We build packaging and handling machines, and need an AC servo motor with a flange for their belt axes. The servo drives are already in our cabinets.

1. Quantity: 20,000 a year.
2. Output: 750 W at 3,000 rpm. Torque 2.39 N m continuous, 7.16 N m peak. Top speed 5,000 rpm.
3. Drive: 220 V three-phase, 4 A continuous, 13.2 A peak. It keeps a thermal model of the motor, supplies the feedback with 5 V and reads it over RS-485.
4. Position: absolute within one turn, 20 bits, known at switch-on without movement.
5. Rotor inertia: 1.54 kg cm² within 5 %, as stored in the drives.
6. Belt pull: 200 N across the shaft at rated speed, 21 mm ahead of the mounting face.
7. Machine side: 80 mm square flange; four M6 socket screws on a 90 mm circle, put in from the motor's side; recess 70 H7, 6 mm deep. Shaft 19 h6, ending 35 mm ahead of the face, with a 6 x 6 key and an M6 thread in its end. M4 thread for the machine's earth wire.
8. Room: 155 mm behind the face and 82 mm square. On one side, cable outlets and the bends of their leads may rise to 75 mm from the axis. Mass at most 3.3 kg.
9. Surroundings: dust and coolant splash, IP65 for the body with the shaft turning. The plugs stay dry. Air from -20 to 40 °C.
10. Leads: one for power, one for feedback, each at least 250 mm long. Plugs: 2 x 2 ways at 4.2 mm pitch, and 3 x 3 ways at 4.14 mm.
11. Service: the position feedback must be replaceable without disturbing bearings or shaft seal. No holding brake is needed.
12. Maker: a small-motor works. Its plastic moulds may have one side slide each, and nobody may steer a magnetised rotor by hand.

# The design

**What the shaft and the drive ask**

750 W at 3,000 rpm (314 rad/s) is 2.39 N m. With 4 A available, the motor needs about 0.6 N m per ampere. The peak of 7.16 N m then takes 11.9 A of the drive's 13.2 A. The same constant fixes the voltage at speed, so the winding has to satisfy both ends: enough turns for torque at 4 A, few enough for 5,000 rpm on 220 V.

The belt pulls 200 N at 21 mm ahead of the face. Coolant reaches the shaft, and the flange sets the body's width.

**Twelve teeth, wound one at a time**

I choose surface magnets with ten poles and twelve slots. Eight poles would also work, but the winding factor drops from 0.933 to 0.866, and 7 % of the torque goes with it.

A one-piece stator ring leaves 1.75 mm between tooth tips, too little for a winding needle to lay neat layers. So the ring is twelve T-shaped segments with tongue and groove, wound open and then laser-welded together. Each tooth carries 32 turns of 0.71 mm wire, and four coils in series make a phase of 128 turns.

With an estimated 0.5 mWb per pole, the constant is 1.5 x 5 x 128 x 0.933 x 0.0005 x 1.41 = 0.63 N m/A. Between lines that gives 38 V per 1,000 rpm, or 191 V at top speed. A phase has 18 m of wire and 0.78 ohm cold. Hot, the winding sheds about 3 x 4² x 0.78 x 1.37 = 51 W.

The last six sheets at each end of a segment have slots set back 0.85 mm. The moulded end insulators reach into that space with 0.8 mm skirts, which the slot film overlaps. Creepage from wire to iron is 2.9 + 0.25 = 3.15 mm. A ring-shaped circuit board joins the 24 coil ends.

**Inertia to order**

The rotor has two stacks of 55 sheets, with ten magnets on each. Shaft and iron in the core give 0.82 kg cm², the magnets 0.47, and the remaining shaft, end plates and bearing rings about 0.23. That makes 1.52. Ten 4 mm holes through the sheets take out 0.12; without them the rotor would be over the 5 % limit.

Cogging repeats every 6 degrees with 12 slots and 10 poles, so the two magnet rows stand 3 degrees apart. One sheet serves both stacks, because the front one is turned over.

At 5,000 rpm a 5.6 g magnet pulls outward with 0.0056 x 0.0203 x 524² = 31 N. Ten in a row load the 0.15 mm glass band to about 12 MPa. The rotor is 44 mm across in a 45.2 mm bore.

**74 mm of iron in an 80 mm frame**

The mounting screws go in from behind, so the body's corners are hollowed into coves. With a 74 mm stator the wall there is 2.2 mm at the front of the stack and 1.8 mm at its rear. A 76 mm stator would leave 0.8 mm.

The housing is die-cast A380 aluminium. An extruded tube would need a separate flange and another joint to seal. Iron would add about 0.7 kg and break the mass limit.

A plain shrink fit is the obvious way to hold the stator. Between 20 and 100 °C the aluminium outgrows the steel by 10e-6 x 80 x 74 = 0.06 mm. Add 0.06 mm of tolerances and 0.03 mm more at -20 °C, and the fit reaches 0.15 mm: 71,000 x 0.15 / 74 = 144 MPa, close to the casting's yield. Instead the ring is bonded with epoxy and cured at 120 °C. Cooling then presses housing onto bond, with about 100 MPa in the wall at -20 °C. The thin coves may see more, and need a stress calculation before release. Peak torque puts only about 0.02 MPa of shear on the bond. A dowel sets the stator's angle.

**Two bearings and a belt**

A 6204 sits in front and a 6202 behind, 90 mm apart. The belt acts 32 mm ahead of the front one, which therefore carries 200 x 122 / 90 = 271 N; the rear carries 71 N. Both are far below their ratings, so grease will set the life.

The front bearing is the fixed one, so that heat hardly moves the output end. Its outer ring is clamped by a screwed retainer, its inner ring held by a shaft collar and a circlip. The housing grows about 0.07 mm more than the shaft between the bearings. The rear one slides to follow, under a wave washer of 80 N, and an O-ring round it resists creep.

**Reading the shaft beside a hot winding**

An optical disc would need a clean gap and cool electronics. I put a magnet on the shaft's tail, with room for a 21-bit angle sensor 1 mm behind it on the axis; the chip isn't in the model yet. The board is expected to reach about 100 °C, so its chips are 125 °C grades. Twenty bits are 1.24 seconds of arc a step; mounting errors are larger, so every motor is calibrated against a reference.

**Leads out, coolant out**

The power lead leaves through a box on top, where a clamp with a 0.5 mm rib grips the jacket and a grommet seals it. The box stands on a milled stop, so its gasket is always squeezed, by 0.4 mm give or take 0.22. The feedback lead leaves through a gland in a hood on the rear cover. Moulded in one piece, the hood could not be released by the cover's axial core or a top slide, so it is a separate moulding, welded on ultrasonically.

A fluoroelastomer lip seal closes the shaft. O-rings close retainer, cover and gland, and liquid sealant the front of the rear shield.

**Shapes the processes ask for**

At 20,000 a year, die-casting, stamping and moulding suit most pieces. The housing tapers half a degree, and housing and shield carry 0.4 mm of stock where they are machined. They are painted first, which leaves seats and earth points bare. Mouldings beside the winding are flame-retardant PBT with 30 % glass. Shaft, retainer and magnet hub are turned.

**Closing a motor whose rotor pulls**

The wound stator is bonded into the housing, and the power lead is soldered on through the open rear. The finished rotor stands on an anvil, and the housing comes down over it on guide posts. The front bearing is pressed on by its inner ring, with the force going down the shaft and through no balls. Circlip and retainer follow. A nest then holds pilot and shaft in line while the motor is turned over and the shield fitted. Encoder, cover and plugs come after that.

For service, four screws free the cover, and a spare loop of cores lets it come away with the board still plugged in.

**Check against the brief**

- Torque and speed: not shown yet. 0.63 N m/A asks for 3.8 of 4 A continuous and 11.4 of 13.2 A at peak, and the winding gives 191 of 220 V at 5,000 rpm, but on an estimated flux. Friction, iron loss and voltage drop have to be added before the winding is fixed. The flux, saturation at peak and the torque left at top speed are to be tested.
- Continuous rating: to be tested on a machine plate in 40 °C air. Shedding 51 W, plus the iron's loss at 250 Hz, still to be calculated, depends on the flange.
- Position: the magnet's one pole pair gives a single angle per turn at switch-on. The 20 bits aren't shown until a sensor is picked and its noise known. The buyer must name the drive's protocol; accuracy and the link to the drive to be tested. A common small connector is rated only to 85 °C, and on a board at about 100 °C it might lose the position signal, so socket and plug are specified for 125 °C, like the chips beside them. Their make is still to be picked, to fit the 9.5 x 4.1 mm drawn for the socket.
- Inertia: met by calculation, 1.52 kg cm² where 1.46 to 1.62 is allowed.
- Belt load: met, 271 N on a front bearing rated near 13 kN, and 200 x 25 / 673 = 7 MPa of bending at the shaft's circlip groove, little for C45 even if the notch triples it; grease life to be tested.
- Machine side: sizes met, with the front boss 4.5 mm into the 6 mm recess. The screws are tight: left whole, the 1 mm blend at each cove's foot would reach 0.4 mm under a centred 10 mm head, and the hole gives only 0.3 mm of play, so the head would ride on the blend and not clamp flat. An 11 mm spot face, 0.3 mm deep, therefore cuts the blend back under each head. That leaves 0.2 mm round a head pushed fully to one side; the fit is to be tried.
- Room: met by the body, 138 of 155 mm behind the face and 80 of 82 mm square, with both outlets 55 mm above the axis and the feedback lead's bend up to about 66 of 75 mm. That bend is tight for a 5 mm lead, and is to be tested; it must be eased, to 75 - 55 - 2.5 = 17.5 mm radius at most, and a lead picked to suit. Mass: met, estimated at 2.9 of 3.3 kg.
- IP65 and cold start: to be tested.
- Leads: met, each about 280 mm or more outside the body where 250 is asked, with the plugs asked for.
- Service: met, though a new encoder must be calibrated again, which needs a procedure away from the test bench.
- Quantity: most made pieces are cast, stamped or moulded, but the machine hours, as for 240,000 coils a year, must be worked out. Maker's limits: met; no plastic mould has more than one slide, and posts and nest guide the rotor.

The trade-offs I accept are a stator that cannot be taken out again, a hot-cured bond that needs process control, and no temperature sensor, so protection rests on the drive's thermal model.

design.py (build123d, millimetres) builds the pieces and their assembly, and ends with product, the parts list, where each made piece names the folder of its shop programs. Its other words: bodies: what moves as one, the first standing still; joins: how the copies of a body hold; joints: a tree, each at 0 in the pose drawn; holds_by: the pair that keeps a setting, or hand, or load; loose: taken away before the rest moves; cables: drawn only; order: each copy with the way it comes from, and how far; show: about six seconds of the product at work; stands: false if it is held, hung or bolted down; mounted: what a wall, door or bench holds; in_place: wound, tied or threaded where it sits; carries: the load of its use; yearly: how many are made in a year; spec: the ratings, loads, sizes and flows of such a product; drives: what moves each axis; tools: tool points with their payload; tolerances: datums, sizes and fits that matter, by piece. Part 1 of 3:

FILE: design.py
"""AC servo motor, 750 W, 80 mm frame: 12 slots, 10 poles, shaft seal, 20-bit absolute encoder.

In the motor's own frame z runs along the shaft, from the mounting face to the rear, and y is up.
Sizes that end in _Z are stations along it.
"""
import math
from functools import cache

from build123d import *


# Mounting face: the standard pattern of 80 mm servo motors
FRAME, FLANGE_T, FLANGE_R, FLANGE_BLEND = 80, 7.5, 5, 1
PILOT_D, PILOT_H = 70, 3
BOLT_CIRCLE, BOLT_HOLE = 90, 6.6
BOLT_SPOT_D, BOLT_SPOT_DEPTH = 11, 0.3  # cuts the blend back under the screw heads
EARTH_Z, EARTH_SPOT, EARTH_SPOT_Y, EARTH_THREAD, EARTH_SINK = 5.5, 10, 39.6, 7, 4.6

# Body: a square with four coves, which narrows to the rear
SHIELD_Z, COVER_Z, REAR_Z = 97.5, 102.5, 138
COVE_CENTRE, COVE_R, LOBE_R = 33, 7.2, 3.3
HOUSING_DRAFT, SHIELD_DRAFT, COVER_DRAFT = 0.5, 2.2, 0.8
SHIELD_INSET, COVER_INSET = 0.7, 0.8
SHIELD_SCREW_AT, COVER_SCREW_AT = (21.6, 35.7), (34.9, 20.9)  # in the lobes
STOCK = 0.4  # on faces that are machined after casting
CHAMFER, EDGE_BREAK = 0.5, 0.3
SHUT_OFF = 3  # lean of a moulded wall with a window, through which the core shuts on the cavity

# Inside of the housing
STATOR_D, STACK_Z, STACK_L = 74, 28, 55
CORE_DRAFT, WALL_Z, HUB_Z, HUB_D = 1.05, 5.5, 20.5, 54
RIB_W, RIB_Z, SHOULDER_D = 6, 13.5, 41
FLUTE_AT, FLUTE_R, FLUTE_ANGLE = 32.6, 6, 30.5  # flutes that thin the lobes
PAD_Y, PLINTH_Y, PLINTH_GAP = 39.6, 40.4, 1.1  # seat and pilot of the outlet box, milled in one set-up
SLOT_Z, SLOT_W, SLOT_L = 85.6, 13, 6.4  # way for the four cores

# Bearings: bore, outside, width, outside of the inner ring
FRONT_BEARING, FRONT_BEARING_Z = (20, 47, 14, 28.6), 4  # 6204, fixed
REAR_BEARING, REAR_BEARING_Z = (15, 35, 11, 21.4), 95.5  # 6202, floating
WAVE_D, WAVE_BORE, WAVE_T, WAVE_GAP, WAVE_PRELOAD = 34.4, 28.4, 0.5, 2.2, 0.8  # 80 N; the gap strays by 0.35 at most
CREEP_GROOVE_D, CREEP_RING_BORE = 37.5, 34.5  # an O-ring centres the floating ring and keeps it from turning
CLIP_GROOVE_D, CLIP_GROOVE_W, CLIP_T = 19, 1.3, 1.2  # DIN 471 for a 20 mm shaft

# Retainer and shaft seal
RETAINER_D, RETAINER_Z, BOSS_D, BOSS_H = 66, 2.5, 51.6, 4.5
RETAINER_CIRCLE, COUNTERBORE_D, COUNTERBORE_H = 58, 6, 3.5
CLAMP_GAP = 0.2  # under the retainer, so that its screws always clamp the bearing
FRONT_ORING_ROOM_D, FRONT_ORING_ROOM_H = 51.4, 1.2
SEAL_D, SEAL_W, SEAL_Z, SEAL_STOP_D, CLIP_ROOM_Z = 32, 5, 0.7, 27, 2.2  # radial shaft seal 20 x 32 x 5

# Shaft
SHAFT_D, SHAFT_L = 19, 35
STEP_Z = -5.5  # a hub that is drawn against this step runs 1 clear of the retainer
KEY_W, KEY_L, KEY_Z, KEYWAY_DEPTH = 6, 22, -21, 3.5  # DIN 6885 A
END_THREAD, END_CENTRE_D = 15, 9.6  # M6 in a 60 degree centre, DIN 332 D
COLLAR_D, SEAT_D, NECK_D, TAIL_D, TAIL_Z = 26, 22, 20, 8, 118
SEAL_TRACK_D = 19.96  # the front bearing passes over it without scoring it
TAIL_FLAT_Y, TAIL_FLAT_L, CENTRE_D, KNURL_RISE = 3.5, 5.5, 3.2, 0.08

# Fits, on the diameter
SLIP, BEARING_GRIP = 0.04, 0.01
BOND = 0.04  # cold play round the stator, which is bonded in hot with heat-conducting epoxy; the 1.8 wall at the coves is too thin for a shrink fit

# Stator
SLOTS, SHEET, STATOR_BORE = 12, 0.5, 45.2
TOOTH_W, YOKE_Y, NECK_Y, SHOE_W, SHOE_ANGLE = 6.6, 32.2, 23.8, 10, 30
TONGUE_R, TONGUE_AT, PEG_Y, PEG_D, PEG_HOLE = 0.7, 35.4, 33.6, 1.5, 1.6
GROOVE_Y, SEAM_R = 36.6, 0.4  # grooves that sink the welds below the bonded face
LOCK_D, LOCK_H, TOOTH_LOCKS = 2, 0.25, (26, 30.5)  # half-sheared dimples that interlock the sheets in the die
DOWEL_D, DOWEL_L, DOWEL_TOOTH, DOWEL_PLAY = 3, 6, 6, 0.1  # keys the stator to the housing
MOUTH_D, MOUTH_L, MOUTH_AT = 5, 7, 35.9  # round-ended funnel into the dowel's way
LINER_T, LINER_X = 0.25, 7  # the film folds 1.5 short of the joint that is welded
END_LAYERS, SKIRT_T, SKIRT_L, SKIRT_PLAY = 6, 0.8, 2.9, 0.05  # the liner laps the skirts: 3.15 of creepage from wire to iron
SADDLE_H, SADDLE_R, CHEEK_H, CHEEK_T, CHEEK_R, POST_D = 2, 1.5, 6.2, 0.9, 34.4, 2.8
PEG_L, STAKE_D, STAKE_H, STAKE_HOLE = 2.5, 2.8, 0.7, 1.9
WIRE_D, WIRE_PITCH, LAYER_PITCH, LAYER_TURNS = 0.71, 0.86, 0.75, (9, 9, 8, 6)
LEAD_X, LEAD_Y, LEAD_OUT, LEAD_GROOVE = 2.8, 32.35, 1, 0.72  # the wire is 0.77 over its enamel, so the grooves pinch it
BOARD_T, RING_D, RING_BORE, LEAD_HOLE = 1.6, 73, 47, 1
WAY_W, WAY_Y = 8.4, 33.7  # notch in the board for the four cores
PHASE_R, PHASE_ANGLE, PHASE_HOLE = 25.8, 12.5, 1.7
TERMINAL_D, TERMINAL_H, TERMINAL_SLOT = 2.6, 4.5, 1.3

# Rotor
POLES, FLAT_Y, NIB_D, SKEW = 10, 19, 40.6, 3
MAGNET_W, MAGNET_T, CROWN_R, ROTOR_D = 11.2, 2.85, 13, 44
RELIEF_D, RELIEF_AT = 4, 15  # holes that bring the rotor's inertia to 1.54 kg cm2
TAB_W, TAB_Y, TAB_PLAY = 2.5, 10.2, 0.04  # groove in the shaft's seat, which clocks the stacks
PLATE_D, PLATE_T, PLATE_HOLE = 41, 1.5, 3

# Rear shield
SHIELD_SPIGOT_H, RIM_D, RIM_H, RIM_WALL, WEB_T = 2.5, 72, 4.5, 3, 3.5
SHIELD_HUB_D, SHIELD_HUB_Z, SHIELD_BORE = 42, 111.5, 14
ENCODER_PILOT_D, ENCODER_PILOT_H, ENCODER_CIRCLE, ENCODER_BOSS_D = 30, 2, 43, 6.5
NOTCH_DEPTH, NOTCH_R = 3.1, 3.3
SPOT_D, SPOT_DEPTH = 6, 3.4  # bare seats, which keep the screw heads 0.4 under the joint face
ORING_CORD, ORING_GROOVE_W, RIM_GROOVE_D, RIM_LAND = 1.5, 2, 70, 0.8
LUG_R, LUG_ANGLE, LUG_Z, LUG_BOSS_D, LUG_BOSS_Z = 27, 90, 98.5, 7, 104.5  # seat and boss of the earth lug

# Encoder
ENCODER_BOARD_Z, ENCODER_BOARD_D, BASE_WALL, BASE_PLAY = 124, 50, 2, 0.1
LOOP_R, LOOP_Z = 19, 132.5  # spare length of the feedback cores, so that the cover comes off with the plug in
SENSOR_MAGNET_D, SENSOR_MAGNET_T, SENSOR_H, SENSOR_GAP = 10, 2.5, 1.1, 1  # 100 mT at the sensor
HUB_BODY_D, HUB_FRONT_Z, HUB_VENT, HUB_SCREW_Z, HUB_SCREW_L = 16, 112, 4, 115.5, 4
SOCKET, SOCKET_Y, SOCKET_PITCH = (9.5, 4.1, 4.25), 21, 1.25  # 5 ways, for 125 C

# Encoder cover and gland
COVER_NOTCH_Z = 134
COVER_BORE, COVER_FLOOR, LOBE_WALL = 72.4, 2.5, 1.8
COVER_SCREW_Z, COVER_COUNTERBORE, COVER_SEAT_T = 133, 5.8, 3
PANEL_W, PANEL_RIM, PANEL_DEPTH = 34.5, 1.5, 0.1  # faint step round the block
BLOCK_W, BLOCK_L, BLOCK_Y = 19.5, 29, 49.3
BLOCK_WALL, BLOCK_SPIGOT, BLOCK_BOSS_D, BLOCK_BOSS_H = 1.8, 1.2, 13.4, 8
BLOCK_SHEAR, BLOCK_LEAD_IN = 0.2, 0.6  # shear joint for the ultrasonic weld: the spigot is drawn as moulded, this much a side into the block
GLAND_THREAD_L, GLAND_CORD, GLAND_ROOM_D, GLAND_ROOM_H = 6, 1, 12.5, 0.8
GLAND_Z, GLAND_THREAD, GLAND_AF, GLAND_H, GLAND_FLANGE = 129, 10, 12.7, 5.7, 13.4

# Outlet box
BOX_Z, BOX_L, BOX_W, BOX_Y, BOX_WALL = 78.5, 27, 22, 55, 2.4
BOX_SCREW_X, BOX_NOTCH_W, BOX_SEAT_Y, BOX_BOSS_D = 7.8, 5.6, 52.8, 7
BOX_SKIRT, GASKET_T, GASKET_SQUEEZE = 0.9, 1.8, 0.4  # the squeeze strays by 0.22 at most
OUTLET_Y, GROMMET_D, GROMMET_FLANGE, GROMMET_T = 47, 9, 9.8, 1.2  # grommet
CLAMP_L, CLAMP_W, CLAMP_H, CLAMP_EAR, CLAMP_SCREW_X, CLAMP_RIB = 5.2, 16.5, 6, 4, 6.1, (1.2, 0.5)
LUG_T, LUG_RING, LUG_REACH, LUG_BARREL, LOCK_WASHER = 0.8, 5.5, 10, (3.4, 4.8), (6, 3.2, 0.4)  # JST R1.25-3
SEAL_BITE, CLAMP_BITE = 0.2, 0.5  # of a grommet and of a clamp into a jacket, on the diameter

# Leads and plugs
POWER_D, FEEDBACK_D, CORE_D, SIGNAL_D = 7.3, 5, 1.7, 0.9
CORE_PITCH, CORE_BEND, CORE_Y, CORE_Z = 1.9, 5.3, 35.4, 83.7  # the cores drop through the slot side by side, and pass outside the insulators
POWER_PITCH, POWER_PLUG_W, POWER_BODY_L, POWER_PLUG_L, POWER_RIB_W = 4.2, 9.6, 10.5, 19.6, 1  # Mini-Fit Jr., 2 x 2
FEEDBACK_PITCH, FEEDBACK_PLUG_W, FEEDBACK_BODY_L, FEEDBACK_PLUG_L = 4.14, 13.6, 14.5, 23.7  # Mini-Universal MATE-N-LOK, 3 x 3
CAVITY_D, CONTACT_L, PLUG_RIM, PLUG_RIM_T = 2.6, 14, 0.7, 1.2
BOOT_L, SLEEVE_L, SLEEVE_D = 15, 41, 8.6
SHELL_L, SHELL_W, SHELL_LOW, SHELL_HIGH, SHELL_STEPS, SHELL_BLEND, SHELL_WALL = 19.2, 18.2, 5.4, 8.9, (7.6, 13), 3, 1.4
SHELL_SCREW, SHELL_SEAT, SHELL_WINDOW, SHELL_TONGUE, PLUG_IN_SHELL = (4.2, 6), 3.5, (11, 5.6), (7, 15.5, 1), 14.5

# Shaft cap
CAP_L, CAP_D, CAP_BORE, CAP_DOME, CAP_WALL, CAP_DRAFT = 49.5, 22.5, 19.7, 4.5, 1.2, 0.5
CAP_FLANGE_D, CAP_RIBS, CAP_RIB_H = 30.5, 64, 0.1
CAP_MOUTH_D, CAP_MOUTH_L = 20.3, 1.3  # clears the shaft's step
GRIP_R, GRIP_H = 0.6, 0.35  # three ribs inside, which spring on the shaft and after creep still hold about 1 N
RIDGE_W, RIDGE_Y, RIDGE_L, RIDGE_WALL = 8.4, 13.3, 45, 0.9

# Labels, without their print
LABEL_T, LABEL_R = 0.1, 1.5
EARTH_LABEL, EARTH_LABEL_Z = 18, 21.4
HOT_LABEL, HOT_LABEL_Z, HOT_LABEL_Y = 23, 36.3, -4.3
HAMMER_LABEL, HAMMER_LABEL_Z, HAMMER_LABEL_Y = 17.5, 17.4, -1
RATING_LABEL, RATING_LABEL_Z = (50, 30), 50

# Metric threads: pitch, tap drill, clearance hole
THREADS = {2.5: (0.45, 2.05, 2.9), 3: (0.5, 2.5, 3.4), 4: (0.7, 3.3, 4.5), 6: (1, 5, 6.6), 10: (1, 9, 11)}
TAPPED = 7.5  # usable depth of the blind M3 and M2.5 holes

HALF = FRAME / 2
SHIELD_T, COVER_L = COVER_Z - SHIELD_Z, REAR_Z - COVER_Z
LAYERS = round(STACK_L / SHEET)
STACK_END_Z = STACK_Z + STACK_L
RING_Z = STACK_END_Z + CHEEK_H
RETAINER_BACK_Z = RETAINER_Z - CLAMP_GAP
COLLAR_Z = FRONT_BEARING_Z + FRONT_BEARING[2]
SEAT_Z, SEAT_END_Z = STACK_Z - PLATE_T, STACK_END_Z + PLATE_T + CHAMFER
JOURNAL_END_Z = REAR_BEARING_Z + REAR_BEARING[2] + CHAMFER
WAVE_Z = REAR_BEARING_Z + REAR_BEARING[2]
REAR_BEARING_MIDDLE = REAR_BEARING_Z + REAR_BEARING[2] / 2
GASKET_Y = PLINTH_Y + GASKET_T - GASKET_SQUEEZE
COIL_Y = YOKE_Y - LINER_T
COIL_IN_Y = COIL_Y - max(LAYER_TURNS) * WIRE_PITCH
SADDLE_W = TOOTH_W + 2 * LINER_T
UP = (Align.CENTER, Align.CENTER, Align.MIN)
DOWN = (Align.CENTER, Align.CENTER, Align.MAX)


def tan(degrees):
    return math.tan(math.radians(degrees))


def polar(radius, degrees):
    """A point at an angle from the top, positive toward +x."""
    return radius * math.sin(math.radians(degrees)), radius * math.cos(math.radians(degrees))


def corners(x, y):
    return [(x, y), (-x, y), (-x, -y), (x, -y)]


BOLTS = [polar(BOLT_CIRCLE / 2, 45 + 90 * k) for k in range(4)]
RETAINER_SCREWS = [polar(RETAINER_CIRCLE / 2, 45 + 90 * k) for k in range(4)]
SHIELD_SCREWS, COVER_SCREWS = corners(*SHIELD_SCREW_AT), corners(*COVER_SCREW_AT)
ENCODER_SCREWS = [polar(ENCODER_CIRCLE / 2, 60 + 120 * k) for k in range(3)]
RELIEFS = [polar(RELIEF_AT, 360 * k / POLES) for k in range(POLES)]
ROTOR_LOCKS = corners(*polar(RELIEF_AT, 1.5 * 360 / POLES))
STATOR_LOCKS = [(0, y) for y in TOOTH_LOCKS]
LUG_AT = polar(LUG_R, LUG_ANGLE)
TEETH = [360 / SLOTS * (k - 0.5) for k in range(SLOTS)]
DOWEL_WAY, DOWEL_WAY_L = polar(GROOVE_Y + DOWEL_PLAY, TEETH[DOWEL_TOOTH]), SHIELD_Z - STACK_END_Z + DOWEL_L + 0.5
DOWEL_MOUTH = polar(MOUTH_AT, TEETH[DOWEL_TOOTH])
PHASES = {"W": -PHASE_ANGLE, "U": 0, "V": PHASE_ANGLE}


def turned(points, mode=Mode.ADD, fillets=()):
    """The half section (radius, z) of a round feature, with fillets as (corner number, radius)."""
    with BuildSketch(Plane.XZ) as section:
        Polygon(*points, align=None)
        for k, radius in fillets:
            fillet(section.vertices().sort_by_distance(points[k])[0], radius)
    return section.sketch


def body_outline(inset):
    """The section of the body, this far inside its size at the mounting face."""
    with BuildSketch() as section:
        Rectangle(FRAME - 2 * inset, FRAME - 2 * inset)
        with Locations(*corners(COVE_CENTRE + HALF / 2, COVE_CENTRE + HALF / 2)):
            RectangleRounded(HALF + 2 * (COVE_R + inset), HALF + 2 * (COVE_R + inset), COVE_R + inset, mode=Mode.SUBTRACT)
        fillet([v for v in section.vertices() if max(abs(v.X), abs(v.Y)) > HALF - inset - 0.01], LOBE_R - inset)
    return section.sketch


def window_block(length, width, height):
    """A drafted block for a moulding with windows in its two ends, which lie along x and lean further than the sides."""
    with BuildPart() as block:
        with BuildSketch():
            Rectangle(length + 2, width)
        extrude(amount=height, taper=1)
        with BuildSketch(Plane.XZ):
            Trapezoid(length, height, 90 - SHUT_OFF, align=(Align.CENTER, Align.MIN))
        extrude(amount=width, both=True, mode=Mode.INTERSECT)
        fillet(block.edges().group_by(Axis.Z)[1], CHAMFER)
    return block.part


def notches(points, reach=10):
    """Room for screw heads, open to the outside of each lobe."""
    with BuildSketch() as section:
        with Locations(*[(x + math.copysign(reach / 2, x), y + math.copysign(reach / 2, y)) for x, y in points]):
            RectangleRounded(reach + 2 * NOTCH_R, reach + 2 * NOTCH_R, NOTCH_R)
    return section.sketch


def tap_depths(size, usable):
    """How deep the tap and the drill go for this much usable thread."""
    pitch = THREADS[size][0]
    return usable + pitch, usable + 3 * pitch


def tapped_hole(size, usable):
    """The section of a blind tapped hole with its drill point, from z = 0 down."""
    tap, drill = tap_depths(size, usable)
    core = THREADS[size][1] / 2
    return turned([(0, 0), (size / 2, 0), (size / 2, -tap), (core, -tap), (core, -drill), (0, -drill - core * tan(20))])


def tapped(size, usable):
    with BuildPart() as hole:
        revolve(tapped_hole(size, usable), Axis.Z)
    return hole.part


def facing(origin, normal):
    return Plane(origin, z_dir=normal).location


def on_top(y, z=0):
    """A level plane on top of the motor; its y points to the flange."""
    return Plane((0, y, z), x_dir=(1, 0, 0), z_dir=(0, 1, 0))


# ---------------------------------------------------------------- housing

CORE_R = STATOR_D / 2 - STOCK
PLINTH = (BOX_W - 2 * PLINTH_GAP, BOX_L - 2 * PLINTH_GAP, 1)


@cache
def housing_room():
    """What the main core forms: the stator's room, round the bearing hub and its ribs."""
    rear = SHIELD_Z + STOCK
    floor_r = CORE_R - (rear - WALL_Z) * tan(CORE_DRAFT)
    with BuildPart() as room:
        revolve(turned([(0, rear), (CORE_R, rear), (floor_r, WALL_Z), (HUB_D / 2 + (HUB_Z - WALL_Z) * tan(3), WALL_Z), (HUB_D / 2, HUB_Z), (0, HUB_Z)],
                       fillets=[(2, 1.5), (3, 1.5), (4, 1)]), Axis.Z)
        with Locations(*[(*polar(FLUTE_AT, 90 * k + side * FLUTE_ANGLE), rear) for k in range(4) for side in (-1, 1)]):
            Cone(FLUTE_R - (rear - WALL_Z) * tan(CORE_DRAFT), FLUTE_R, rear - WALL_Z - 0.5, align=DOWN)
        for angle in (0, 45, 135, 225, 315):
            with BuildSketch(Plane.XY.offset(WALL_Z - 1).rotated((0, 0, -angle))):
                with Locations((0, (HUB_D + STATOR_D) / 4)):
                    Rectangle(RIB_W + 1, 16)
            extrude(amount=RIB_Z - WALL_Z + 1, taper=5, mode=Mode.SUBTRACT)
    return room.part


@cache
def housing_casting():
    """The body is blended into the flange; both are then trimmed to the drafted square."""
    slope = tan(HOUSING_DRAFT)
    bearing_r, front = FRONT_BEARING[1] / 2 - STOCK, -PILOT_H - STOCK
    with BuildPart() as casting:
        Box(2 * FRAME, 2 * FRAME, 2 * FLANGE_T)
        extrude(Plane.XY.offset(FLANGE_T) * body_outline(FLANGE_T * slope - 0.02), amount=SHIELD_Z + STOCK - FLANGE_T, taper=HOUSING_DRAFT)
        fillet(casting.faces().filter_by(Axis.Z).sort_by(Axis.Z)[1].inner_wires()[0].edges(), FLANGE_BLEND)
        with BuildSketch(Plane.XY.offset(-STOCK)):
            RectangleRounded(FRAME + 2 * STOCK * slope, FRAME + 2 * STOCK * slope, FLANGE_R)
        extrude(amount=SHIELD_Z + 2 * STOCK, taper=HOUSING_DRAFT, mode=Mode.INTERSECT)
        revolve(turned([(0, 0), (HALF - 1, 0), (HALF - 1, -STOCK), (PILOT_D / 2 + STOCK + 0.2, -STOCK), (PILOT_D / 2 + STOCK, front), (0, front)], fillets=[(3, 0.6)]), Axis.Z)
        with BuildSketch(on_top(HALF - 2, BOX_Z)):
            RectangleRounded(BOX_W + 0.4, BOX_L + 0.4, 0.8)
        extrude(amount=PLINTH_Y + STOCK - HALF + 2, taper=5)
        add(housing_room(), mode=Mode.SUBTRACT)
        revolve(turned([(0, front), (RETAINER_D / 2 - STOCK, front), (RETAINER_D / 2 - STOCK - 0.4, RETAINER_Z - STOCK), (bearing_r, RETAINER_Z - STOCK),
                        (bearing_r - 0.7, COLLAR_Z - STOCK), (SHOULDER_D / 2 - STOCK, COLLAR_Z - STOCK), (SHOULDER_D / 2 - STOCK - 0.3, HUB_Z), (0, HUB_Z)],
                       fillets=[(2, 0.8), (4, 0.8)]), Axis.Z, mode=Mode.SUBTRACT)
        with Locations(*[(x, y, -STOCK) for x, y in BOLTS]):
            Cone(BOLT_HOLE / 2 - 0.3, BOLT_HOLE / 2 - 0.8, FLANGE_T + STOCK, align=UP, mode=Mode.SUBTRACT)
    return casting.part


def housing_front_bore():
    """Turned from the front: recess for the retainer, room for the O-ring, bearing seat and shoulder."""
    recess, room, seat, floor = RETAINER_D / 2, FRONT_ORING_ROOM_D / 2, FRONT_BEARING[1] / 2, RETAINER_BACK_Z + FRONT_ORING_ROOM_H
    return [(recess + 0.3, -PILOT_H), (recess, -PILOT_H + 0.3), (recess, RETAINER_Z), (room, RETAINER_Z), (room, floor), (seat + 0.3, floor), (seat, floor + 0.3),
            (seat, COLLAR_Z), (SHOULDER_D / 2, COLLAR_Z), (SHOULDER_D / 2, HUB_Z + 0.5)]


def housing_rear_bore():
    """Turned from the rear: the stator's seat and shoulder."""
    return [(STATOR_D / 2 + CHAMFER, SHIELD_Z), (STATOR_D / 2, SHIELD_Z - CHAMFER), (STATOR_D / 2, STACK_Z), (CORE_R - 2, STACK_Z)]


def housing_face():
    """Turned from the front: pilot and mounting face."""
    return [(PILOT_D / 2 - CHAMFER, -PILOT_H), (PILOT_D / 2, -PILOT_H + CHAMFER), (PILOT_D / 2, 0), (0.7 * FRAME, 0)]


@cache
def make_housing():
    front, rear, face = housing_front_bore(), housing_rear_bore(), housing_face()
    with BuildPart() as housing:
        add(housing_casting())
        revolve(turned([(0, -FRAME), (FRAME, -FRAME), (FRAME, 0), *face[::-1], *front, (0, front[-1][1])]), Axis.Z, mode=Mode.SUBTRACT)
        revolve(turned([(0, REAR_Z), (FRAME, REAR_Z), (FRAME, SHIELD_Z), *rear, (0, STACK_Z)]), Axis.Z, mode=Mode.SUBTRACT)
        with Locations(*BOLTS):
            Cylinder(BOLT_HOLE / 2, FLANGE_T + 0.5, align=UP, mode=Mode.SUBTRACT)
        with Locations(*[(x, y, FLANGE_T - BOLT_SPOT_DEPTH) for x, y in BOLTS]):
            Cylinder(BOLT_SPOT_D / 2, 2 * FLANGE_BLEND, align=UP, mode=Mode.SUBTRACT)
        mounting_face = housing.faces().filter_by(Axis.Z).filter_by_position(Axis.Z, -0.1, 0.1)[0]
        hole_rims = housing.edges().filter_by(GeomType.CIRCLE).filter_by(lambda e: abs(e.radius - BOLT_HOLE / 2) < 0.01 and e.center().Z < FLANGE_T + 0.1)
        chamfer(mounting_face.outer_wire().edges() + hole_rims, EDGE_BREAK)
        with Locations(*[facing((x, y, RETAINER_Z), (0, 0, -1)) for x, y in RETAINER_SCREWS]):
            add(tapped(3, TAPPED), mode=Mode.SUBTRACT)
        with Locations(*[(x, y, SHIELD_Z) for x, y in SHIELD_SCREWS]):
            add(tapped(3, TAPPED), mode=Mode.SUBTRACT)
        with Locations((*DOWEL_WAY, SHIELD_Z)):
            Cylinder(DOWEL_D / 2, DOWEL_WAY_L, align=DOWN, mode=Mode.SUBTRACT)
        with Locations((*DOWEL_MOUTH, SHIELD_Z)):
            Cylinder(MOUTH_D / 2, MOUTH_L - MOUTH_D / 2, align=DOWN, mode=Mode.SUBTRACT)
        with Locations((*DOWEL_MOUTH, SHIELD_Z - MOUTH_L + MOUTH_D / 2)):
            Sphere(MOUTH_D / 2, mode=Mode.SUBTRACT)
        with Locations(on_top(EARTH_SPOT_Y, EARTH_Z)):
            Cylinder(EARTH_SPOT / 2, 1, align=UP, mode=Mode.SUBTRACT)
            add(tapped(4, EARTH_THREAD), mode=Mode.SUBTRACT)
            Cone(0, EARTH_SINK / 2, EARTH_SINK / 2, align=DOWN, mode=Mode.SUBTRACT)
        split(bisect_by=on_top(PLINTH_Y), keep=Keep.BOTTOM)
        with BuildSketch(on_top(PAD_Y, BOX_Z)):
            Rectangle(BOX_W + 2, BOX_L + 2)
            RectangleRounded(*PLINTH, mode=Mode.SUBTRACT)
        extrude(amount=PLINTH_Y - PAD_Y, mode=Mode.SUBTRACT)
        with BuildSketch(on_top(PLINTH_Y, BOX_Z)):
            with Locations((BOX_SCREW_X, 0), (-BOX_SCREW_X, 0)):
                Circle(2.5 / 2)
            with Locations((0, BOX_Z - SLOT_Z)):
                SlotOverall(SLOT_W, SLOT_L)
        extrude(amount=-7, mode=Mode.SUBTRACT)
    return housing.part


# ---------------------------------------------------------------- retainer

def retainer_outside():
    """From the front face round the rim, which centres the seal, to the spigot that clamps the bearing's outer ring."""
    rim, spigot = (RETAINER_D - SLIP) / 2, FRONT_BEARING[1] / 2 - 0.05
    return [(BOSS_D / 2 - 0.4, -BOSS_H), (BOSS_D / 2, -BOSS_H + 0.4), (BOSS_D / 2, -PILOT_H), (rim - 0.3, -PILOT_H), (rim, -PILOT_H + 0.3),
            (rim, RETAINER_BACK_Z - CHAMFER), (rim - CHAMFER, RETAINER_BACK_Z), (spigot, RETAINER_BACK_Z), (spigot, FRONT_BEARING_Z - 0.3), (spigot - 0.3, FRONT_BEARING_Z)]


def retainer_inside():
    """From the rear: room for the circlip, the seal's stop and the seal's seat."""
    return [(SHOULDER_D / 2, FRONT_BEARING_Z), (SHOULDER_D / 2, CLIP_ROOM_Z), (SEAL_STOP_D / 2, CLIP_ROOM_Z), (SEAL_STOP_D / 2, SEAL_Z),
            (SEAL_D / 2, SEAL_Z), (SEAL_D / 2, -BOSS_H + 0.4), (SEAL_D / 2 + 0.2, -BOSS_H)]


def make_retainer():
    with BuildPart() as retainer:
        revolve(turned(retainer_outside() + retainer_inside()), Axis.Z)
        with Locations(*[facing((x, y, -PILOT_H), (0, 0, -1)) for x, y in RETAINER_SCREWS]):
            CounterBoreHole(THREADS[3][2] / 2, COUNTERBORE_D / 2, COUNTERBORE_H, PILOT_H + RETAINER_Z)
    return retainer.part


# ---------------------------------------------------------------- rear shield, z = 0 at its joint with the housing

SHIELD_HUB_FRONT, SHIELD_HUB_REAR = -SHIELD_SPIGOT_H, SHIELD_HUB_Z - SHIELD_Z
SHIELD_SEAT = WAVE_Z + WAVE_GAP - SHIELD_Z


@cache
def shield_casting():
    s, hub, seat = STOCK, SHIELD_HUB_D / 2, REAR_BEARING[1] / 2 - STOCK
    front, rear, pilot = SHIELD_HUB_FRONT - s, SHIELD_HUB_REAR + s, SHIELD_HUB_REAR + ENCODER_PILOT_H
    spigot, rim, rim_top, web = STATOR_D / 2, RIM_D / 2, SHIELD_T + RIM_H, SHIELD_T - WEB_T
    with BuildPart() as casting:
        extrude(Plane.XY.offset(-s) * body_outline(SHIELD_INSET - s * tan(SHIELD_DRAFT)), amount=SHIELD_T + 2 * s, taper=SHIELD_DRAFT)
        Cylinder(rim - 1, 3 * SHIELD_T, mode=Mode.SUBTRACT)
        revolve(turned([(seat, front), (hub - 0.2, front), (hub + 0.2, web), (spigot - RIM_WALL - 0.8, web), (spigot - RIM_WALL - 0.4, front), (spigot + s, front),
                        (spigot + s + 0.2, -s), (spigot + s + 0.2, SHIELD_T + s), (rim + s + 0.2, SHIELD_T + s), (rim + s, rim_top), (rim - RIM_WALL, rim_top), (rim - RIM_WALL - 0.4, SHIELD_T),
                        (hub + 0.5, SHIELD_T), (hub, rear), (ENCODER_PILOT_D / 2 + s + 0.2, rear), (ENCODER_PILOT_D / 2 + s, pilot),
                        (ENCODER_PILOT_D / 2 - 2.5, pilot), (ENCODER_PILOT_D / 2 - 2.8, SHIELD_HUB_REAR), (SHIELD_BORE / 2 - s - 0.3, SHIELD_HUB_REAR),
                        (SHIELD_BORE / 2 - s, SHIELD_SEAT - s), (seat - 0.7, SHIELD_SEAT - s)],
                       fillets=[(2, 1), (3, 1), (8, 0.6), (11, 1), (12, 1), (17, 0.8), (20, 0.8)]), Axis.Z)
        with Locations(*[(x, y, SHIELD_T) for x, y in ENCODER_SCREWS]):
            Cone(ENCODER_BOSS_D / 2 + 0.4, ENCODER_BOSS_D / 2, rear - SHIELD_T, align=UP)
        with Locations((*LUG_AT, SHIELD_T)):
            Cone(LUG_BOSS_D / 2 + 0.2, LUG_BOSS_D / 2, LUG_BOSS_Z - COVER_Z, align=UP)
        with Locations((*LUG_AT, web)):
            Cone(LUG_BOSS_D / 2, LUG_BOSS_D / 2 + 0.1, web + SHIELD_Z - LUG_Z + s, align=DOWN)
        extrude(Plane.XY.offset(SHIELD_T - NOTCH_DEPTH) * notches(SHIELD_SCREWS), amount=NOTCH_DEPTH + s, taper=-5, mode=Mode.SUBTRACT)
    return casting.part


def shield_front():
    """Turned from the front: spigot and joint face."""
    r = (STATOR_D - SLIP) / 2
    return [(r - CHAMFER, SHIELD_HUB_FRONT), (r, SHIELD_HUB_FRONT + CHAMFER), (r, 0), (0.6 * FRAME, 0)]


def shield_bore():
    """Turned from the front: the floating bearing's seat."""
    r = (REAR_BEARING[1] + 0.02) / 2
    return [(r + CHAMFER, SHIELD_HUB_FRONT), (r, SHIELD_HUB_FRONT + CHAMFER), (r, SHIELD_SEAT), (SHIELD_BORE / 2, SHIELD_SEAT), (SHIELD_BORE / 2, SHIELD_HUB_REAR + 0.5)]


def shield_encoder_seat():
    """Turned from the rear: pilot and face for the encoder base."""
    r, top = (ENCODER_PILOT_D - SLIP) / 2, SHIELD_HUB_REAR + ENCODER_PILOT_H
    return [(r - 0.3, top), (r, top - 0.3), (r, SHIELD_HUB_REAR), (ENCODER_CIRCLE / 2 + ENCODER_BOSS_D / 2 + 1, SHIELD_HUB_REAR)]


def shield_rim():
    """Turned from the rear: spigot and joint face for the cover."""
    r, top = RIM_D / 2, SHIELD_T + RIM_H
    return [(r - CHAMFER, top), (r, top - CHAMFER), (r, SHIELD_T), (0.6 * FRAME, SHIELD_T)]


def make_rear_shield():
    with BuildPart() as shield:
        add(shield_casting())
        revolve(turned([(0, -FRAME), (FRAME, -FRAME), (FRAME, 0), *shield_front()[::-1], *shield_bore(), (0, shield_bore()[-1][1])]), Axis.Z, mode=Mode.SUBTRACT)
        for path in (shield_encoder_seat(), shield_rim()):
            revolve(turned([*path, (path[-1][0], path[0][1] + 1), (path[0][0], path[0][1] + 1)]), Axis.Z, mode=Mode.SUBTRACT)
        with Locations((0, 0, REAR_BEARING_MIDDLE - SHIELD_Z)):
            Cylinder(CREEP_GROOVE_D / 2, ORING_GROOVE_W, mode=Mode.SUBTRACT)
        with BuildSketch(Plane.XY.offset(SHIELD_T + RIM_LAND)):
            Circle(HALF)
            Circle(RIM_GROOVE_D / 2, mode=Mode.SUBTRACT)
        extrude(amount=ORING_GROOVE_W, mode=Mode.SUBTRACT)
        with Locations(*[(x, y, SHIELD_T) for x, y in SHIELD_SCREWS]):
            CounterBoreHole(THREADS[3][2] / 2, SPOT_D / 2, SPOT_DEPTH)
        with Locations((*LUG_AT, LUG_Z - SHIELD_Z)):
            Cylinder(LUG_BOSS_D / 2 + 0.5, 1, align=DOWN, mode=Mode.SUBTRACT)
        with Locations(*COVER_SCREWS, LUG_AT):
            Hole(3 / 2)
        with Locations(*[(x, y, SHIELD_HUB_REAR) for x, y in ENCODER_SCREWS]):
            add(tapped(2.5, TAPPED), mode=Mode.SUBTRACT)
    return shield.part


# ---------------------------------------------------------------- encoder cover, z = 0 at its joint with the shield

BLOCK_SEAT_Y, BLOCK_Z = HALF - COVER_INSET, COVER_L - BLOCK_L / 2
BLOCK_H, GLAND_AT = BLOCK_Y - BLOCK_SEAT_Y, (0, REAR_Z - BLOCK_L / 2 - GLAND_Z)


@cache
def cover_room():
    """What the main core forms: the encoder's room, with a lead-in for the O-ring."""
    mouth, depth = COVER_BORE / 2, COVER_L - COVER_FLOOR
    with BuildPart() as room:
        revolve(turned([(0, 0), (mouth + 0.5, 0), (mouth, RIM_LAND), (mouth - depth * tan(COVER_DRAFT), depth), (0, depth)], fillets=[(3, 1.5)]), Axis.Z)
    return room.part


@cache
def cover_pockets():
    """Cores that hollow the eight lobes, outside the seal; those at the sides end under the screws' seats."""
    with BuildSketch() as lobes:
        add(body_outline(COVER_INSET + LOBE_WALL))
        Circle(COVER_BORE / 2 + LOBE_WALL, mode=Mode.SUBTRACT)
        offset(amount=-1, kind=Kind.INTERSECTION)
        offset(amount=1)
    with BuildPart() as pockets:
        for face in lobes.faces():
            side = abs(face.center().X) > abs(face.center().Y)
            extrude(face, amount=COVER_SCREW_Z - COVER_Z - COVER_SEAT_T if side else COVER_L - COVER_FLOOR, dir=(0, 0, 1), taper=COVER_DRAFT)
    return pockets.part


def shear_band():
    """Round the spigot's foot; the block's inner edge meets its 45 degree shoulder, where the melt starts."""
    outer, inner = BLOCK_WALL - BLOCK_SHEAR, BLOCK_WALL + BLOCK_SPIGOT / 2
    with BuildPart() as band:
        with BuildSketch():
            RectangleRounded(BLOCK_W - 2 * outer, BLOCK_L - 2 * outer, 1.5 + BLOCK_SHEAR)
            RectangleRounded(BLOCK_W - 2 * inner, BLOCK_L - 2 * inner, 1, mode=Mode.SUBTRACT)
        extrude(amount=BLOCK_SPIGOT, taper=0.5)
        chamfer(band.faces().sort_by(Axis.Z)[-1].outer_wire().edges(), EDGE_BREAK)
    return band.part


def make_encoder_cover():
    """The level seat on top carries a spigot. Its tip locates the gland block, and the band round its foot melts into it."""
    flat = Plane((0, BLOCK_SEAT_Y, 0), x_dir=(1, 0, 0), z_dir=(0, 1, tan(COVER_DRAFT)))
    with BuildPart() as cover:
        extrude(body_outline(COVER_INSET), amount=COVER_L, taper=COVER_DRAFT)
        with BuildSketch(flat):
            with Locations((0, -COVER_L / 2)):
                RectangleRounded(PANEL_W, COVER_L - 2 * PANEL_RIM, CHAMFER)
        extrude(amount=-PANEL_DEPTH, mode=Mode.SUBTRACT)
        with BuildSketch(on_top(BLOCK_SEAT_Y, BLOCK_Z)):
            RectangleRounded(BLOCK_W, BLOCK_L, 1)
        extrude(amount=-1)
        with BuildSketch(on_top(BLOCK_SEAT_Y, BLOCK_Z)):
            RectangleRounded(BLOCK_W - 2 * BLOCK_WALL, BLOCK_L - 2 * BLOCK_WALL, 1.5)
            RectangleRounded(BLOCK_W - 2 * (BLOCK_WALL + BLOCK_SPIGOT), BLOCK_L - 2 * (BLOCK_WALL + BLOCK_SPIGOT), CHAMFER, mode=Mode.SUBTRACT)
        extrude(amount=BLOCK_SPIGOT + BLOCK_LEAD_IN, taper=1)
        with Locations(on_top(BLOCK_SEAT_Y, BLOCK_Z)):
            add(shear_band())
        extrude(Plane.XY.offset(COVER_NOTCH_Z - COVER_Z) * notches(COVER_SCREWS), amount=REAR_Z - COVER_NOTCH_Z, taper=-2, mode=Mode.SUBTRACT)
        add([cover_room(), cover_pockets()], mode=Mode.SUBTRACT)
        with Locations(*[(x, y, COVER_NOTCH_Z - COVER_Z) for x, y in COVER_SCREWS]):
            CounterBoreHole(THREADS[3][2] / 2, COVER_COUNTERBORE / 2, COVER_NOTCH_Z - COVER_SCREW_Z, COVER_NOTCH_Z - COVER_SCREW_Z + COVER_SEAT_T)
        with Locations(on_top(BLOCK_SEAT_Y, GLAND_Z - COVER_Z)):
            Cone(GLAND_THREAD / 2 - 0.6, GLAND_THREAD / 2 - 0.5, 5, align=DOWN, mode=Mode.SUBTRACT)
    return cover.part


@cache
def block_moulding():
    """A hood with a boss for the gland, cored 0.4 under the tap drill; z = 0 on the cover's seat, +y toward the flange."""
    core, foot = THREADS[GLAND_THREAD][1] / 2 - 0.2, BLOCK_H - BLOCK_BOSS_H
    with BuildPart() as block:
        with BuildSketch():
            RectangleRounded(BLOCK_W, BLOCK_L, 1)
        extrude(amount=BLOCK_H, taper=0.5)
        chamfer(block.faces().sort_by(Axis.Z)[-1].edges(), 0.3)
        with BuildSketch():
            RectangleRounded(BLOCK_W - 2 * BLOCK_WALL, BLOCK_L - 2 * BLOCK_WALL, 1.5)
        extrude(amount=BLOCK_H - BLOCK_WALL, taper=0.5, mode=Mode.SUBTRACT)
        with BuildSketch(Plane.XY.offset(foot)):
            with Locations(GLAND_AT):
                Circle(BLOCK_BOSS_D / 2)
                Rectangle(BLOCK_BOSS_D / 2, BLOCK_BOSS_D / 2 + 1, align=(Align.CENTER, Align.MAX))
        extrude(amount=BLOCK_BOSS_H - 1, taper=-0.5)
        with Locations((*GLAND_AT, BLOCK_H)):
            Cone(core, core + 0.1, BLOCK_BOSS_H, align=DOWN, mode=Mode.SUBTRACT)
            Cylinder(GLAND_ROOM_D / 2, GLAND_ROOM_H, align=DOWN, mode=Mode.SUBTRACT)
    return block.part


def make_gland_block():
    with BuildPart() as block:
        add(block_moulding())
        with Locations(GLAND_AT):
            Hole(GLAND_THREAD / 2)
    return block.part


# ---------------------------------------------------------------- stator; a segment's tooth lies along +y

TOOTH_EDGE = 180 / SLOTS


def sector(gap=0):
    """One segment's share of the circle, this far inside its two edges."""
    y = gap / math.sin(math.radians(TOOTH_EDGE))
    with BuildSketch() as section:
        Polygon((0, y), (FRAME * tan(TOOTH_EDGE), y + FRAME), (-FRAME * tan(TOOTH_EDGE), y + FRAME), align=None)
    return section.sketch


def slot_side(relief=0):
    """The slot on the +x side of the tooth; yoke, flank and shoe stand back by the relief."""
    x, neck, shoe = TOOTH_W / 2 - relief, NECK_Y - relief * tan(45 - SHOE_ANGLE / 2), SHOE_W / 2 - 2 * relief
    with BuildSketch() as slot:
        Polygon((shoe, 0), (HALF, 0), (HALF, YOKE_Y + relief), (x, YOKE_Y + relief), (x, neck), (shoe, neck - (shoe - x) * tan(SHOE_ANGLE)), align=None)
        fillet([v for v in slot.vertices() if abs(v.X - x) < 0.01], 2 * LINER_T)
    return slot.sketch


def both_sides(section):
    return [section, mirror(section, Plane.YZ, mode=Mode.PRIVATE)]


@cache
def stator_section(relief=0):
    """T-shaped lamination with a tongue on one side and a groove on the other."""
    with BuildSketch() as section:
        Circle((STATOR_D - BOND) / 2)
        Circle(STATOR_BORE / 2, mode=Mode.SUBTRACT)
        add(sector(), mode=Mode.INTERSECT)
        add(both_sides(slot_side(relief)), mode=Mode.SUBTRACT)
        with Locations(polar(TONGUE_AT, TOOTH_EDGE)):
            Circle(TONGUE_R)
        with Locations(polar(TONGUE_AT, -TOOTH_EDGE)):
            Circle(TONGUE_R + 0.02, mode=Mode.SUBTRACT)
        with Locations((0, PEG_Y)):
            Circle(PEG_HOLE / 2, mode=Mode.SUBTRACT)
        with Locations((0, GROOVE_Y)):
            Circle(DOWEL_D / 2 + 0.01, mode=Mode.SUBTRACT)
        with Locations(polar(STATOR_D / 2, TOOTH_EDGE), polar(STATOR_D / 2, -TOOTH_EDGE)):
            Circle(SEAM_R, mode=Mode.SUBTRACT)
    return section.sketch


def lamination(section, locks):
    """A sheet with its dimples: a pit below, and above a peg, which the next sheet's pit grips."""
    with BuildPart() as sheet:
        extrude(section, amount=SHEET, dir=(0, 0, 1))
        with Locations(*locks):
            Cylinder(LOCK_D / 2 - 0.01, LOCK_H, align=UP, mode=Mode.SUBTRACT)
        with Locations(*[(x, y, SHEET) for x, y in locks]):
            Cylinder(LOCK_D / 2, LOCK_H, align=UP)
    return sheet.part


def make_stator_lamination():
    return lamination(stator_section(), STATOR_LOCKS)


def make_end_lamination():
    """The last sheets at each end of a stack leave room for the insulator's skirts."""
    return lamination(stator_section(SKIRT_T + SKIRT_PLAY), STATOR_LOCKS)


def make_stator_dowel():
    """ISO 2338."""
    with BuildPart() as dowel:
        Cylinder(DOWEL_D / 2, DOWEL_L, align=UP)
        chamfer(dowel.edges().filter_by(GeomType.CIRCLE), 0.3)
    return dowel.part


def make_slot_liner():
    """Lines yoke, flank and shoe on the +x side. Its flap is folded over the finished coil, and parts it from the next; z = 0 half way along."""
    shoe_y = NECK_Y - (SHOE_W - TOOTH_W) / 2 * tan(SHOE_ANGLE)
    with BuildSketch() as section:
        add(slot_side())
        add(sector(SKIRT_PLAY), mode=Mode.INTERSECT)
        with Locations((0, shoe_y)):
            Rectangle(2 * LINER_X, HALF, align=(Align.CENTER, Align.MIN), mode=Mode.INTERSECT)
        add(offset(section.sketch, -LINER_T, kind=Kind.INTERSECTION, mode=Mode.PRIVATE), mode=Mode.SUBTRACT)
        with Locations((SHOE_W / 2, shoe_y + LINER_T)):
            Rectangle(HALF, LINER_T, align=Align.MIN, mode=Mode.SUBTRACT)
    with BuildPart() as liner:
        extrude(section.sketch, amount=STACK_L / 2, both=True)
    return liner.part


@cache
def insulator():
    """Saddle between two cheeks, on the end of a tooth. Two skirts straddle the tooth under the liners, and a pin enters the yoke."""
    inner = COIL_IN_Y - CHEEK_T / 2
    with BuildPart() as part:
        with BuildSketch(Plane.XZ.offset(-inner)):
            Rectangle(SADDLE_W, SADDLE_H, align=(Align.CENTER, Align.MIN))
            fillet(vertices().group_by(Axis.Y)[-1], SADDLE_R)
        extrude(amount=-(COIL_Y + CHEEK_T / 2 - inner))
        with BuildSketch():
            Circle(CHEEK_R)
            add(sector(2 * SKIRT_PLAY), mode=Mode.INTERSECT)
            with Locations((0, COIL_Y)):
                Rectangle(FRAME, HALF, align=(Align.CENTER, Align.MIN), mode=Mode.INTERSECT)
            with Locations((0, inner - 0.05)):
                RectangleRounded(SHOE_W + 0.6, CHEEK_T + 0.1, 0.3)
            with Locations((0, PEG_Y)):
                Circle(POST_D / 2)
        extrude(amount=CHEEK_H, taper=0.5)
        with BuildSketch():
            add(both_sides(slot_side(SKIRT_T)))
            add(both_sides(slot_side()), mode=Mode.SUBTRACT)
            add(sector(2 * SKIRT_PLAY), mode=Mode.INTERSECT)
            Circle(STATOR_BORE / 2, mode=Mode.SUBTRACT)
        extrude(amount=SKIRT_L, dir=(0, 0, -1))
        with Locations((0, PEG_Y, 0)):
            Cone(PEG_D / 2 - 0.1, PEG_D / 2, PEG_L, align=DOWN)
    return part.part


def make_front_insulator():
    return insulator()


def rear_insulator(peg):
    """Two grooves in the outer cheek hold the wire's start and finish upright, clear of the layers; the peg enters the board."""
    with BuildPart() as part:
        add(insulator())
        with BuildSketch(Plane.XY.offset(SADDLE_H - WIRE_D / 4)):
            with Locations((LEAD_X, LEAD_Y - WIRE_D / 2), (-LEAD_X, LEAD_Y - WIRE_D / 2)):
                SlotCenterToCenter(WIRE_D, LEAD_GROOVE, rotation=90)
        extrude(amount=CHEEK_H, mode=Mode.SUBTRACT)
        with Locations(*STATOR_LOCKS):
            Cylinder(LOCK_D / 2 + 0.2, 2 * LOCK_H, align=UP, mode=Mode.SUBTRACT)
        with Locations((0, PEG_Y, CHEEK_H)):
            Cone(PEG_D / 2, PEG_D / 2 - 0.04, peg, align=UP)
    return part.part


def make_rear_insulator():
    with BuildPart() as part:
        add(rear_insulator(BOARD_T))
        with Locations((0, PEG_Y, CHEEK_H + BOARD_T)):
            Cone(STAKE_D / 2, STAKE_D / 4, STAKE_H, align=UP)
    return part.part

def make_coil():
    """32 turns in four layers round saddles and liners, with start and finish led up the cheek's grooves; z = 0 half way along. One solid"""
    x0, tip = SADDLE_W / 2, STACK_L / 2 + CHEEK_H + BOARD_T + LEAD_OUT
    with BuildSketch() as section:
        for layer, turns in enumerate(LAYER_TURNS):
            x = x0 + WIRE_D / 2 + layer * LAYER_PITCH
            first = COIL_Y - WIRE_PITCH / 2
            with Locations((x0, COIL_Y)):
                Rectangle(x - x0 + 0.1, turns * WIRE_PITCH, align=(Align.MIN, Align.MAX))
            for k in range(LAYER_TURNS[layer + 1] if layer + 1 < len(LAYER_TURNS) else 0, turns):
                with Locations((x, first - k * WIRE_PITCH)):
                    Circle(WIRE_D / 2)
        fillet(vertices().sort_by_distance((x0, COIL_Y))[0], WIRE_D / 2)
    with BuildPart() as coil:
        with BuildSketch(Plane.XZ, mode=Mode.PRIVATE) as window:
            RectangleRounded(SADDLE_W, STACK_L + 2 * SADDLE_H, SADDLE_R)
        sweep(section.sketch, window.sketch.wire())
        for x, layer in ((-LEAD_X, 0), (LEAD_X, len(LAYER_TURNS) - 1)):
            z = STACK_L / 2 + SADDLE_H + WIRE_D / 3 + layer * LAYER_PITCH
            with BuildLine(Plane.YZ.offset(x), mode=Mode.PRIVATE) as lead:
                FilletPolyline((COIL_Y - WIRE_PITCH, z), (LEAD_Y, z), (LEAD_Y, tip), radius=WIRE_D)
            with BuildSketch(Plane.XY.offset(tip), mode=Mode.PRIVATE) as wire:
                with Locations((x, LEAD_Y)):
                    Circle(WIRE_D / 2)
            sweep(wire.sketch, lead.line)
    return coil.part


def on_tooth(angle, x, y):
    """A point of the segment that stands at this angle."""
    return polar(math.hypot(x, y), angle + math.degrees(math.atan2(x, y)))


def ring_outline():
    """The connection board's edges, with the notch at the top."""
    with BuildSketch() as section:
        Circle(RING_D / 2)
        Circle(RING_BORE / 2, mode=Mode.SUBTRACT)
        with Locations((0, WAY_Y)):
            RectangleRounded(WAY_W, WAY_W, 1, align=(Align.CENTER, Align.MIN), mode=Mode.SUBTRACT)
    return section.sketch


def make_connection_board():
    with BuildPart() as board:
        with BuildSketch():
            add(ring_outline())
            with Locations(*[polar(PEG_Y, a) for a in TEETH]):
                Circle(STAKE_HOLE / 2, mode=Mode.SUBTRACT)
            with Locations(*[on_tooth(a, x, LEAD_Y) for a in TEETH for x in (-LEAD_X, LEAD_X)]):
                Circle(LEAD_HOLE / 2, mode=Mode.SUBTRACT)
            with Locations(*[polar(PHASE_R, a) for a in PHASES.values()]):
                Circle(PHASE_HOLE / 2, mode=Mode.SUBTRACT)
        extrude(amount=BOARD_T)
    return board.part


def make_phase_terminal():
    """A fork, into which the core's bare end is laid from the rear; z = 0 on the board."""
    with BuildPart() as terminal:
        Cylinder(TERMINAL_D / 2, TERMINAL_H, align=UP)
        Cylinder(PHASE_HOLE / 2 - 0.05, BOARD_T + 0.3, align=DOWN)
        with Locations((0, 0, TERMINAL_H)):
            Box(TERMINAL_SLOT, TERMINAL_D + 1, CORE_D + 0.2, align=DOWN, mode=Mode.SUBTRACT)
    return terminal.part


# ---------------------------------------------------------------- rotor

def shaft_steps():
    """Diameter, from, to: output end, seal track with front journal, collar, knurled seat, neck, rear journal, encoder tail."""
    return [(SHAFT_D, -SHAFT_L, STEP_Z), (FRONT_BEARING[0] + BEARING_GRIP, STEP_Z, COLLAR_Z), (COLLAR_D, COLLAR_Z, SEAT_Z), (SEAT_D + KNURL_RISE, SEAT_Z, SEAT_END_Z),
            (NECK_D, SEAT_END_Z, REAR_BEARING_Z), (REAR_BEARING[0] + BEARING_GRIP, REAR_BEARING_Z, JOURNAL_END_Z), (TAIL_D - 0.02, JOURNAL_END_Z, TAIL_Z)]


def shaft_outline(steps):
    """The steps with a lead-in on each, from the output end to the tail."""
    points = []
    for d, start, end in steps:
        r, c = d / 2, 0.2 if start == STEP_Z else 0.4
        points += [(r - c, start), (r, start + c)] if start <= COLLAR_Z else [(r, start)]
        points += [(r, end - c), (r - c, end)] if end >= SEAT_Z else [(r, end)]
    return points


def make_shaft():
    with BuildPart() as shaft:
        revolve(turned([(0, END_CENTRE_D / 2 / tan(30) - SHAFT_L), (END_CENTRE_D / 2, -SHAFT_L), *shaft_outline(shaft_steps()),
                        (CENTRE_D / 2, TAIL_Z), (0, TAIL_Z - CENTRE_D / 2 / tan(30))]), Axis.Z)
        with BuildSketch(Plane.XY.offset(FRONT_BEARING_Z)):
            Circle(COLLAR_D / 2)
            Circle(CLIP_GROOVE_D / 2, mode=Mode.SUBTRACT)
        extrude(amount=-CLIP_GROOVE_W, mode=Mode.SUBTRACT)
        with BuildSketch(Plane.XY.offset(STEP_Z)):
            Circle(COLLAR_D / 2)
            Circle(SEAL_TRACK_D / 2, mode=Mode.SUBTRACT)
        extrude(amount=FRONT_BEARING_Z - CLIP_GROOVE_W / 2 - STEP_Z, mode=Mode.SUBTRACT)
        with BuildSketch(on_top(SHAFT_D / 2 - KEYWAY_DEPTH, KEY_Z)):
            SlotOverall(KEY_L, KEY_W, rotation=90)
        extrude(amount=KEY_W, mode=Mode.SUBTRACT)
        with BuildSketch(on_top(TAB_Y, (STACK_Z + SEAT_END_Z) / 2)):
            SlotCenterToCenter(SEAT_END_Z - STACK_Z, TAB_W, rotation=90)
        extrude(amount=TAB_W, mode=Mode.SUBTRACT)
        with Locations(facing((0, 0, -SHAFT_L), (0, 0, -1))):
            add(tapped(6, END_THREAD), mode=Mode.SUBTRACT)
        with BuildSketch(on_top(TAIL_FLAT_Y, TAIL_Z)):
            Rectangle(TAIL_D, 2 * TAIL_FLAT_L)
        extrude(amount=TAIL_D / 2, mode=Mode.SUBTRACT)
    return shaft.part


@cache
def rotor_section():
    """Ten flats for the magnets, with a nib between each two and a hole under each.

    The flats stand half the skew off the tab in the bore, so a stack that is turned over gives the whole skew.
    """
    with BuildSketch() as section:
        Circle(NIB_D / 2)
        with PolarLocations(FLAT_Y + MAGNET_T, POLES, 90 - SKEW / 2):
            Rectangle(2 * MAGNET_T, MAGNET_W + 0.1, mode=Mode.SUBTRACT)
        with Locations(*RELIEFS):
            Circle(RELIEF_D / 2, mode=Mode.SUBTRACT)
        Circle(SEAT_D / 2, mode=Mode.SUBTRACT)
        with Locations((0, TAB_Y + 0.1)):
            RectangleRounded(TAB_W - TAB_PLAY, TAB_W, SHEET / 2, align=(Align.CENTER, Align.MIN))
    return section.sketch


def make_rotor_lamination():
    return lamination(rotor_section(), ROTOR_LOCKS)


def make_magnet():
    """A crowned tile; it thins toward its edges to cut cogging."""
    with BuildPart() as magnet:
        with BuildSketch():
            Rectangle(MAGNET_W, MAGNET_T, align=(Align.CENTER, Align.MIN))
            with Locations((0, MAGNET_T - CROWN_R)):
                Circle(CROWN_R, mode=Mode.INTERSECT)
        extrude(amount=STACK_L / 2 - 0.1)
    return magnet.part


def ring(outside, bore, length):
    with BuildPart() as part:
        with BuildSketch():
            Circle(outside / 2)
            Circle(bore / 2, mode=Mode.SUBTRACT)
        extrude(amount=length)
    return part.part


def make_magnet_band():
    return ring(ROTOR_D, 2 * (FLAT_Y + MAGNET_T), STACK_L)


def make_balance_plate():
    """Its holes lie over the pegs of the stack's last sheet."""
    with BuildPart() as plate:
        add(ring(PLATE_D, SEAT_D, PLATE_T))
        with Locations(*ROTOR_LOCKS):
            Hole(PLATE_HOLE / 2)
    return plate.part


def make_key():
    with BuildPart() as key:
        with BuildSketch():
            SlotOverall(KEY_L, KEY_W, rotation=90)
        extrude(amount=KEY_W)
        chamfer(key.edges().group_by(Axis.Z)[0] + key.edges().group_by(Axis.Z)[-1], 0.3)
    return key.part


def ball_track(bearing, play):
    """The room that the balls sweep."""
    bore, outside, width, _ = bearing
    with BuildPart() as track:
        with Locations((0, 0, width / 2)):
            Torus((bore + outside) / 4, 0.125 * (outside - bore) + play)
    return track.part


def make_inner_ring(bearing):
    bore, _, width, split_d = bearing
    with BuildPart() as part:
        add(ring(split_d, bore, width))
        chamfer(part.edges().filter_by(GeomType.CIRCLE).group_by(SortBy.RADIUS)[0], 0.6)
        add(ball_track(bearing, 0.01), mode=Mode.SUBTRACT)
    return part.part


def make_outer_ring(bearing):
    _, outside, width, split_d = bearing
    r, land, c = outside / 2, 0.42 * outside, 0.6
    with BuildPart() as part:
        revolve(turned([(split_d / 2 + 0.05, 0.4), (land, 0.4), (land, 0), (r - c, 0), (r, c), (r, width - c), (r - c, width), (land, width),
                        (land, width - 0.4), (split_d / 2 + 0.05, width - 0.4)]), Axis.Z)
        add(ball_track(bearing, 0))
    return part.part


def make_circlip():
    with BuildPart() as clip:
        with BuildSketch():
            with Locations((0, -0.6)):
                Circle(CLIP_GROOVE_D / 2 + 2)
            with Locations((2.7, 11.3), (-2.7, 11.3)):
                Circle(2)
                Circle(1, mode=Mode.SUBTRACT)
            Circle(CLIP_GROOVE_D / 2, mode=Mode.SUBTRACT)
            Rectangle(1.6, COLLAR_D, align=(Align.CENTER, Align.MIN), mode=Mode.SUBTRACT)
        extrude(amount=CLIP_T)
    return clip.part


def make_wave_washer():
    """Three waves, at their free height."""
    rise = (WAVE_GAP + WAVE_PRELOAD - WAVE_T) / 2
    rims = [Edge.make_spline([(*polar(d / 2, a), rise * (1 + math.cos(math.radians(3 * a)))) for a in range(0, 360, 10)], periodic=True) for d in (WAVE_BORE, WAVE_D)]
    with BuildPart() as washer:
        add(Solid.extrude(Face.make_surface_from_curves(*rims), (0, 0, WAVE_T)))
    return washer.part


def make_shaft_seal():
    """The open side and the sprung lip face outward, against oil and water; the lip is drawn as tight as it sits. z = 0 at its stop."""
    r, lip = SEAL_D / 2 + 0.1, FRONT_BEARING[0] / 2 - 0.1
    with BuildPart() as seal:
        revolve(turned([(lip + 1, 0), (r - 0.4, 0), (r, -0.8), (r, -SEAL_W), (r - 1.4, -SEAL_W), (r - 1.4, -1.3), (lip + 2.2, -1.3), (lip + 2.2, 0.4 - SEAL_W),
                        (lip + 0.9, 0.4 - SEAL_W), (lip, 1.3 - SEAL_W), (lip + 0.9, -2)]), Axis.Z)
    return seal.part


def make_o_ring(bore, cord=ORING_CORD):
    with BuildPart() as o_ring:
        Torus((bore + cord) / 2, cord / 2)
    return o_ring.part


# ---------------------------------------------------------------- encoder

# The sensor lies on the axis, over a magnet on the shaft's tail. There, 0.04 of run-out with the sensor 0.3 off centre costs 5 seconds of arc,
# and the rear bearing's play 1 second. On the test bench each motor turns against a reference, and the sensor stores its own correction.
SENSOR_MAGNET_Z = ENCODER_BOARD_Z - SENSOR_H - SENSOR_GAP - SENSOR_MAGNET_T
HUB_L = SENSOR_MAGNET_Z + SENSOR_MAGNET_T - HUB_FRONT_Z


def hub_outside():
    """From the shaft's side to the magnet's side; z = 0 at the front."""
    body = HUB_BODY_D / 2
    return [(body - 0.3, 0), (body, 0.3), (body, HUB_L - 0.3), (body - 0.3, HUB_L)]


def hub_pocket():
    """From the rear: the magnet's seat."""
    r = (SENSOR_MAGNET_D + SLIP) / 2
    return [(r + 0.3, HUB_L), (r, HUB_L - 0.3), (r, HUB_L - SENSOR_MAGNET_T)]
